Caterers and hire firms need a three-tier plate stand for buffets and tea tables, where table space is short and food has to be seen. It presents three ordinary undrilled plates one above another. The plates belong to the customer and come off for washing. Staff load it at the table, lift a full stand by its top with one hand, and sometimes lean on it. Guests press on the front of a tier as they take food.

It is used indoors, wiped with wet cloths, stored in damp vans and set on polished tables, which it must not scratch. It should look bright and stay clean near food.

The maker is a wire-goods shop that supplies the catering trade. It will not pay for a mould or press tool for this product, and it has few skilled hands for fitting and joining.

| Target or limit | Value |
|---|---|
| Yearly volume | 10,000 stands |
| Plates, the same range on every tier | 200 to 260 mm across, up to 25 mm high, foot up to 160 mm across |
| Load on each tier, all three at once | 2 kg |
| Gap at each side of a seated 260 mm plate | at least 5 mm |
| Clear height above each tier, at the middle | at least 100 mm |
| Size without plates | at most 330 mm wide, 210 mm deep, 480 mm high |
| Mass without plates | at most 0.8 kg |
| Press on the front of any tier | 10 N, no permanent bend |
| Lean straight down on the top | 100 N, no permanent bend |
| Slope with three full, centred plates | 15 degrees without tipping |
| Price from the factory | at most €9 |

---

**What the stand has to survive**

Three full plates weigh 6 kg, so the ordinary load is 20 N on each tier. The awkward loads come from people: 10 N on the front of a tier, 100 N down on the top, and about 65 N when a full stand is lifted. The mass limit rules out simply making everything thick.

**Where the uprights can go**

A post through the middle needs drilled plates, so the support must pass outside them. One upright behind the plates would leave the front open. But with a 260 mm plate, a 5 mm gap and 6 mm wire, its back lies 141 mm behind the centre. A plate support reaching 93 mm forward makes that 234 mm deep, over the 210 mm limit. It would also carry three tiers as cantilevers: 3 × 20 N × 138 mm = 8.3 N·m, or 390 MPa in 6 mm wire.

Two uprights, left and right, use the width I am allowed and leave front and back open for loading. Joining them over the top in a half circle makes one inverted U, and the crown becomes the handle. It is one piece with one bend radius.

The top tier sets the width. I make the arch 290 mm over the wire, with a centre-line radius of 142 mm, so the straight uprights are 278 mm apart inside. A 260 mm plate has 9 mm each side on the lower tiers. The top ring, however, sits 5 mm above the point where the crown starts to close in. With a plate's foot level with the middle of that ring's wire, a 25 mm high rim has 5.7 mm each side. An arch 2 mm narrower at the same height would leave 4.9 mm.

**A ring between the foot and the rim**

Each tier could be a sheet disc or an open hoop. Three 1 mm steel discs of 186 mm weigh about 640 g; with some 300 g of arch, stubs and legs, that breaks the mass limit. A flat disc also does nothing to centre a plate. A hoop lets the foot drop in and meets the sloping underside all round.

The hoop must pass a 160 mm foot and catch a 200 mm rim. I put its crest midway, at 180 mm. In 6 mm wire that is 186 mm outside and 174 mm inside, which leaves 7 mm round the largest foot. All three tiers use the same ring.

The ring stops well short of the uprights, so a short level stub bridges the gap on each side and the plate's rim can overhang all round.

**Heights**

The rings' middles are at 38, 164 and 290 mm above the table. The 126 mm pitch leaves 120 mm from wire to wire. A 25 mm plate hanging by its rim would reach 19 mm below the ring above, so 101 mm still remains. Above the top ring there is 131 mm to the underside of the crown. At 38 mm, the lowest ring keeps even that hanging plate 16 mm off the table. Overall height comes to 430 mm.

**Four feet from two ends**

The arch's ends give no depth to stand on. Two short legs under the lowest ring, a quarter turn from its stubs, add a front and a back foot. They stay under the ring, so depth is only about 189 mm over the feet. The feet form a diamond whose edges lie 76 mm from the centre. With the food's weight 40 mm above each ring, the centre of mass is about 202 mm up, and the stand tips at arctan(76/202), about 20 degrees.

**One gauge of wire**

The lean on the crown settles the gauge. If the feet could slide and nothing tied the uprights, the crown would see 50 N × 142 mm = 7.1 N·m, or 335 MPa in 6 mm wire, and mild steel would yield. The top tier acts as a tie close to the foot of the half circle. The crown's moment then falls to 100 × 142 × (1/2 − 1/π) = 2.6 N·m, about 122 MPa against a yield of 235 MPa. In 5 mm wire the same moment gives about 210 MPa, which leaves too little. In 7 mm wire the stand would weigh about 0.94 kg. So it is 6 mm.

The stubs have plenty in hand. Even with half a tier's load taken at the middle of the ring, 10 N × 139 mm is 1.4 N·m at the upright, or 66 MPa. A 10 N press at the front twists the two stubs with 10 × 90 = 900 N·mm between them, about 11 MPa in shear. The uprights take the same moment in bending, at about 21 MPa.

Stainless wire would need no plating, but it is dearer. The price aim points to plain mild steel wire, C9D, reckoned as S235, with nickel and chrome over the finished frame. Solid wire has no cavity to trap plating liquid.

**Sixteen joints without a skilled welder**

There are twelve joints at the stubs, two at the legs and two at the tag, or 160,000 a year. Hand TIG welding would use the people this shop lacks. I choose resistance T welds in a fixture, without filler: a square-cropped end is pressed on to the side of another wire of the same gauge and squeezed down 1 mm, which forms a small collar. No welded end is machined to fit.

The process sets the cut lengths. The arch is fed, bent and cut on a CNC wire bender. Each ring is rolled and cut with 4 mm extra, because its butt weld uses that up: it is 187.3 mm outside as rolled and 186 mm once welded. The ring is drawn as rolled, so the drawn stubs are 45.4 mm from wire to wire. In the real frame they span 46 mm and are cropped at 48 mm, with 1 mm to lose at each end. Legs are cropped at 34 mm and finish at 33 mm. The ring's seam is turned 45 degrees from the stubs and legs, so no two welds share a place.

**Feet that are bought**

With no mould to pay for, the feet are stock EPDM push-on caps for 6 mm rod, 13 mm long. The bore is 5.5 mm, so the rubber stretches and grips. A 2 mm floor keeps steel off the table. The four wire ends have a 0.5 mm chamfer to lead them in.

**A tag that names the plates**

The rings look as if they take tea plates, but one of 180 mm only just catches. So the stand carries a flat steel tag, 34 × 18 mm and 1.5 mm thick, engraved "PLATES 200–260 mm, NO TEA PLATES" in 3 mm letters. It lies face up at the front of the top tier's left stub, where staff look as they load. A large plate on that tier hides it, but until then it is in view. It sits lower than the ring's crest, so no rim rests on it.

A sheet-metal shop cuts and engraves the tag by laser, with no tool to pay for. The letters are 0.3 mm deep, to outlast polishing and plating; the model shows the tag without them. Two 6 mm tabs are pressed and welded on to the stub as the wires' ends are. They are cut 3 mm long, lose 1 mm, and hold the tag 2 mm off the stub, so that plating liquid runs out.

**Building it**

1. Weld each ring shut, dress the seam and true the ring.
2. Weld two stubs to each ring. The tier now spans 280 mm.
3. Spring the uprights 1 mm a side and lay the tiers into slots that set height and level. Weld the stubs to the uprights; the set-down brings the arch back to width. Then weld the tag to its stub.
4. Weld the legs last, down to a stop level with the arch's ends, so that all four feet share a plane.
5. Polish, plate, then push on the caps.

**Check against the brief**

- Plates of 200 to 260 mm: they fit by size; how firmly they sit is to be tested with real plates before the fixture is built.
- 2 kg on each tier: met, at no more than 66 MPa in the stubs.
- Side gap: met for a centred plate, 5.7 mm at the top tier with the foot level with the ring's middle, just over 5 mm for a plate that sits as high as the ring's crest, and 9 mm below. The top tier leaves almost nothing for a narrow frame, so the jig must hold the width. Off centre the gap isn't shown: the largest foot has 7 mm of play in the ring, which could use up the top tier's gap and leave 2 mm below. A wider arch, within the 330 mm limit, has to be worked out before release. On its way over the top ring a 25 mm high plate has only about 5 mm, and less if lifted higher.
- Clear height: met, 120 mm between bare tiers, 101 mm under the deepest hanging plate and 131 mm at the top.
- Size: met, about 292 mm wide and 189 mm deep over the caps, 430 mm high.
- Mass: met, 0.69 kg from about 3.1 m of wire and the tag.
- 10 N at the front: met; even on the rim of a 260 mm plate, 130 mm out, it gives about 15 MPa in the stubs and 31 MPa in the uprights, against a yield of 235 MPa.
- 100 N on top: met by calculation at about 122 MPa; to be confirmed on a welded stand, because it relies on the top tier as a tie.
- Lifting a full stand: met by the same sum, as 65 N gives about 80 MPa in the crown.
- 15 degree slope: met, about 20 degrees.
- Price: not costed, so the €9 isn't shown until wire, welding, plating, caps and tag are priced. Mild steel, one gauge, one ring size, stock caps and no mould or press tool serve it; the tag adds a little.
- Wet cloths and damp vans: not shown. The nickel and chrome still need a thickness, and a corrosion test on a plated frame.

Some weak spots remain. A 180 mm tea plate, below the brief's range, only just catches on the crest, and a light push near its rim could tip it in. I keep the wide seat for large plates, but customers will put tea plates on it, and food or china could fall on a guest's hand. The tag on the top tier tells staff to use plates of 200 to 260 mm and no tea plates, but it can't stop them. This hazard stays open: I still have to design a smaller ring, or a wire beneath it that catches a small plate. The caps hold by friction alone, and I want a 10 N pull tried on the supplier's parts. Level feet depend on the welding stop.

design.py (build123d, millimetres) builds the pieces and their assembly, and ends with product, the parts list, where each made piece names the folder of its shop programs. Its other words: bodies: what moves as one, the first standing still; joins: how the copies of a body hold; order: each copy with the way it comes from, and how far; set: formed after fitting; carries: the load of its use; yearly: how many are made in a year; spec: the ratings, loads, sizes and flows of such a product.

FILE: design.py
"""Three-tier plate stand: a welded, chrome-plated wire frame on four push-on caps."""
from math import tau

from build123d import *


# Frame
WIRE_D = 6
HEIGHT = 430
WIDTH = 290
RING_OD = 186  # plates of 200 to 260 overhang it; one of 180 only just catches on the crest
TIERS = 3
FIRST_TIER = 38  # table to the middle of the lowest ring
TIER_PITCH = 126
SEAM_ANGLE = 45  # keeps a ring's butt weld away from stubs and legs
END_CHAMFER = 0.5  # leads the wire into its cap

# Resistance welds
SEAM_UPSET = 4  # wire that a ring's butt weld uses up
SET_DOWN = 1  # wire that a T weld squeezes out into its collar
COLLAR_LENGTH = 5  # the small blend at each T joint
COLLAR_WRAP = 2  # how far the collar reaches round the other wire
COLLAR_FLARE = 4  # a side, along the other wire

# Foot cap: a stock push-on end cap for 6 mm rod
CAP_D = 7.5
CAP_LENGTH = 13
CAP_END_R = 3
CAP_FLOOR = 2
CAP_BORE = 5.5  # as sold; it stretches over the wire and grips it

# Size tag: laser cut, and engraved "PLATES 200-260 mm, NO TEA PLATES"; the letters are not drawn
TAG_LENGTH = 34
TAG_WIDTH = 18
TAG_THICK = 1.5
TAG_CORNER_R = 3
TAG_GAP = 2  # between tag and stub, so that plating liquid runs out
TAB_WIDTH = 6
TAB_PITCH = 20

PLATE_LOAD = 20  # newtons on each tier
EDGE_LOAD = 10  # newtons on the front of the top ring, which twists its stubs
HAND_LOAD = 100  # newtons, leaning on the crown
APPROACH = 20  # how far off a piece starts when it is fitted

WIRE_R = WIRE_D / 2
ARCH_R = (WIDTH - WIRE_D) / 2
RING_R = (RING_OD - WIRE_D) / 2  # once the seam is welded
ROLLED_R = RING_R + SEAM_UPSET / tau  # the hoop is drawn as rolled, with its weld allowance
UPRIGHT = HEIGHT - WIDTH / 2 - CAP_FLOOR
STUB_START = ROLLED_R + WIRE_R
STUB_LENGTH = ARCH_R - WIRE_R - STUB_START  # as drawn, from wire to wire
STUB_CUT = ARCH_R - RING_R - WIRE_D + 2 * SET_DOWN  # reaches from the welded hoop to the arch
LEG_LENGTH = FIRST_TIER - CAP_FLOOR - WIRE_R
LEG_CUT = LEG_LENGTH + SET_DOWN
COLLAR_NECK = COLLAR_LENGTH - COLLAR_WRAP
TIER_HEIGHTS = [FIRST_TIER + i * TIER_PITCH for i in range(TIERS)]
STUB_ANGLES = (-90, 90)
LEG_ANGLES = (180, 0)


def make_arch():
    """Two uprights and the half-round crown that is the handle; the ends stand on z = 0."""
    with BuildPart() as arch:
        with BuildLine(Plane.YZ):
            Line((-ARCH_R, 0), (-ARCH_R, UPRIGHT))
            RadiusArc((-ARCH_R, UPRIGHT), (ARCH_R, UPRIGHT), ARCH_R)
            Line((ARCH_R, UPRIGHT), (ARCH_R, 0))
        with BuildSketch():
            with Locations((0, -ARCH_R)):
                Circle(WIRE_R)
        sweep()
        chamfer(arch.edges().group_by(Axis.Z)[0], END_CHAMFER)
    return arch.part


def make_ring():
    """The hoop that a plate sits in. Its seam, at +x, is butt welded and dressed flush."""
    with BuildPart() as ring:
        with BuildSketch(Plane.XZ):
            with Locations((ROLLED_R, 0)):
                Circle(WIRE_R)
        revolve(axis=Axis.Z)
    return ring.part


def weld_collar():
    """A wire's end, upset in a T weld. It meets the other wire, which runs along x, at z = 0."""
    with BuildPart() as collar:
        for share in (0, 0.5, 1):
            with BuildSketch(Plane.XY.offset(share * COLLAR_LENGTH - COLLAR_NECK)):
                Ellipse(WIRE_R + COLLAR_FLARE * share**2, WIRE_R)
        loft()
    return collar.part


def make_stub():
    """A square-cropped wire along x, drawn as welded: upset on to the ring at x = 0 and the arch at the far end."""
    collar, ring, arch = weld_collar(), make_ring(), make_arch()
    with BuildPart() as stub:
        with BuildSketch(Plane.YZ.offset(COLLAR_NECK)):
            Circle(WIRE_R)
        extrude(amount=STUB_LENGTH - 2 * COLLAR_NECK)
        add(Plane((0, 0, 0), x_dir=(0, 1, 0), z_dir=(-1, 0, 0)) * collar)
        add(Plane((STUB_LENGTH, 0, 0), x_dir=(0, 0, 1), z_dir=(1, 0, 0)) * collar)
        add(Pos(-STUB_START, 0, 0) * Rot(0, 0, SEAM_ANGLE) * ring, mode=Mode.SUBTRACT)
        add(Pos(-STUB_START, 0, CAP_FLOOR - TIER_HEIGHTS[-1]) * Rot(0, 0, 90) * arch, mode=Mode.SUBTRACT)
    return stub.part


def make_leg():
    """A cropped wire that stands on its chamfered end, drawn as welded: upset on to the lowest ring."""
    collar, ring = weld_collar(), make_ring()
    with BuildPart() as leg:
        with BuildSketch():
            Circle(WIRE_R)
        extrude(amount=LEG_LENGTH - COLLAR_NECK)
        chamfer(leg.edges().sort_by(Axis.Z)[0], END_CHAMFER)
        add(Pos(0, 0, LEG_LENGTH) * Rot(0, 0, 90) * collar)
        add(Pos(-ROLLED_R, 0, LEG_LENGTH + WIRE_R) * Rot(0, 0, SEAM_ANGLE) * ring, mode=Mode.SUBTRACT)
    return leg.part


def make_tag():
    """A flat tag beside a stub, which runs along x. Its two tabs are drawn as welded to the stub's side."""
    with BuildPart() as tag:
        with BuildSketch(Plane.XY.offset(-TAG_THICK / 2)):
            with Locations((STUB_LENGTH / 2, WIRE_R + TAG_GAP + TAG_WIDTH / 2)):
                RectangleRounded(TAG_LENGTH, TAG_WIDTH, TAG_CORNER_R)
            with Locations(((STUB_LENGTH - TAB_PITCH) / 2, 0), ((STUB_LENGTH + TAB_PITCH) / 2, 0)):
                Rectangle(TAB_WIDTH, WIRE_R + TAG_GAP + TAG_CORNER_R, align=(Align.CENTER, Align.MIN))
        extrude(amount=TAG_THICK)
        with BuildSketch(Plane.YZ):
            Circle(WIRE_R)
        extrude(amount=STUB_LENGTH, mode=Mode.SUBTRACT)
    return tag.part


def make_foot_cap():
    """A round-ended sleeve, open at the top."""
    with BuildPart() as cap:
        with BuildSketch():
            Circle(CAP_D / 2)
        extrude(amount=CAP_LENGTH)
        fillet(cap.edges().sort_by(Axis.Z)[0], CAP_END_R)
        with Locations((0, 0, CAP_LENGTH)):
            Hole(CAP_BORE / 2, CAP_LENGTH - CAP_FLOOR)
    return cap.part


if __name__ == "__main__":
    arch, ring, stub = make_arch(), make_ring(), make_stub()
    leg, tag, cap = make_leg(), make_tag(), make_foot_cap()
    stub_places = [Rot(0, 0, a) * Pos(STUB_START, 0, z) for z in TIER_HEIGHTS for a in STUB_ANGLES]
    arch_feet = [Rot(0, 0, a) * Pos(ARCH_R, 0, 0) for a in STUB_ANGLES]
    leg_feet = [Rot(0, 0, a) * Pos(ROLLED_R, 0, 0) for a in LEG_ANGLES]
    assembly = Compound(children=[
        Pos(0, 0, CAP_FLOOR) * arch,  # Arch-1
        *[Pos(0, 0, z) * Rot(0, 0, SEAM_ANGLE) * ring for z in TIER_HEIGHTS],  # Ring
        *[place * stub for place in stub_places],  # Stub
        *[place * Pos(0, 0, CAP_FLOOR) * leg for place in leg_feet],  # Leg
        stub_places[-1] * tag,  # Tag-1
        *[place * cap for place in arch_feet + leg_feet],  # Foot cap
    ])

STEEL = {"material": "mild steel S235", "finish": "chrome"}
RINGS = [f"Ring-{i + 1}" for i in range(TIERS)]
STUBS = {ring: [f"Stub-{2 * i + 1}", f"Stub-{2 * i + 2}"] for i, ring in enumerate(RINGS)}
LEGS = ["Leg-1", "Leg-2"]
CAPS = {"Foot cap-1": "Arch-1", "Foot cap-2": "Arch-1", "Foot cap-3": "Leg-1", "Foot cap-4": "Leg-2"}


def tier_steps(ring):
    """A ring takes its two stubs and is laid in a slotted jig, which sets its height and level.
    The uprights are sprung apart by the set-down to let it in, and the welder closes them to the width."""
    near, far = STUBS[ring]
    steps = [{"put": [ring]},
             {"put": [near], "from": [0, -1, 0], "travel": APPROACH},
             {"put": [far], "from": [0, 1, 0], "travel": APPROACH}]
    return [{"group": f"{ring} tier", "steps": steps},
            {"put": [f"@{ring} tier"], "from": [1, 0, 0], "travel": RING_OD / 2 + APPROACH}]


product = {
    "name": "Three-tier plate stand",
    "yearly": 10000,
    "pieces": {
        "Arch": {"folder": "arch", **STEEL},
        "Ring": {"folder": "ring", **STEEL},
        "Stub": {"folder": "stub", "set": True, **STEEL},
        "Leg": {"folder": "leg", "set": True, **STEEL},
        "Tag": {"folder": "tag", "set": True, **STEEL},
        "Foot cap": {"bought": "push-on round end cap for 6 mm rod, 13 long", "material": "rubber EPDM", "finish": "black rubber"},
    },
    "bodies": {"stand": ["Arch-1"]},
    # Resistance T welds without filler: the electrodes press each cropped end on to the other wire and upset it
    # Each ring is butt welded shut, dressed and trued before its stubs go on; its seam is not drawn
    # The caps are stretched over the wire, and are drawn at their size as sold
    "joins": [
        *[[stub, other, "weld"] for ring in RINGS for stub in STUBS[ring] for other in (ring, "Arch-1")],
        *[[leg, RINGS[0], "weld"] for leg in LEGS],
        ["Tag-1", STUBS[RINGS[-1]][-1], "weld"],
        *[[cap, wire, "press"] for cap, wire in CAPS.items()],
    ],
    "order": [
        {"put": ["Arch-1"]},
        *[step for ring in RINGS for step in tier_steps(ring)],
        # The tag's tabs are pressed on to the front of a top stub.
        {"put": ["Tag-1"], "from": [-1, 0, 0], "travel": APPROACH},
        # The legs are welded last, and set down to a stop that is level with the ends of the arch.
        {"put": LEGS, "from": [0, 0, -1], "travel": APPROACH},
        # The welded frame is polished and plated before the caps go on.
        {"put": list(CAPS), "from": [0, 0, -1], "travel": APPROACH},
    ],
    "carries": [{"on": [ring], "newtons": PLATE_LOAD} for ring in RINGS],
    "spec": {
        "size": [RING_OD, WIDTH, HEIGHT],
        "grams": 690,
        "loads": [
            {"on": RINGS[-1], "newtons": EDGE_LOAD, "way": [0, 0, -1], "at": [-RING_R, 0, TIER_HEIGHTS[-1]]},
            {"on": "Arch-1", "newtons": HAND_LOAD, "way": [0, 0, -1], "at": [0, 0, HEIGHT]},
        ],
    },
}
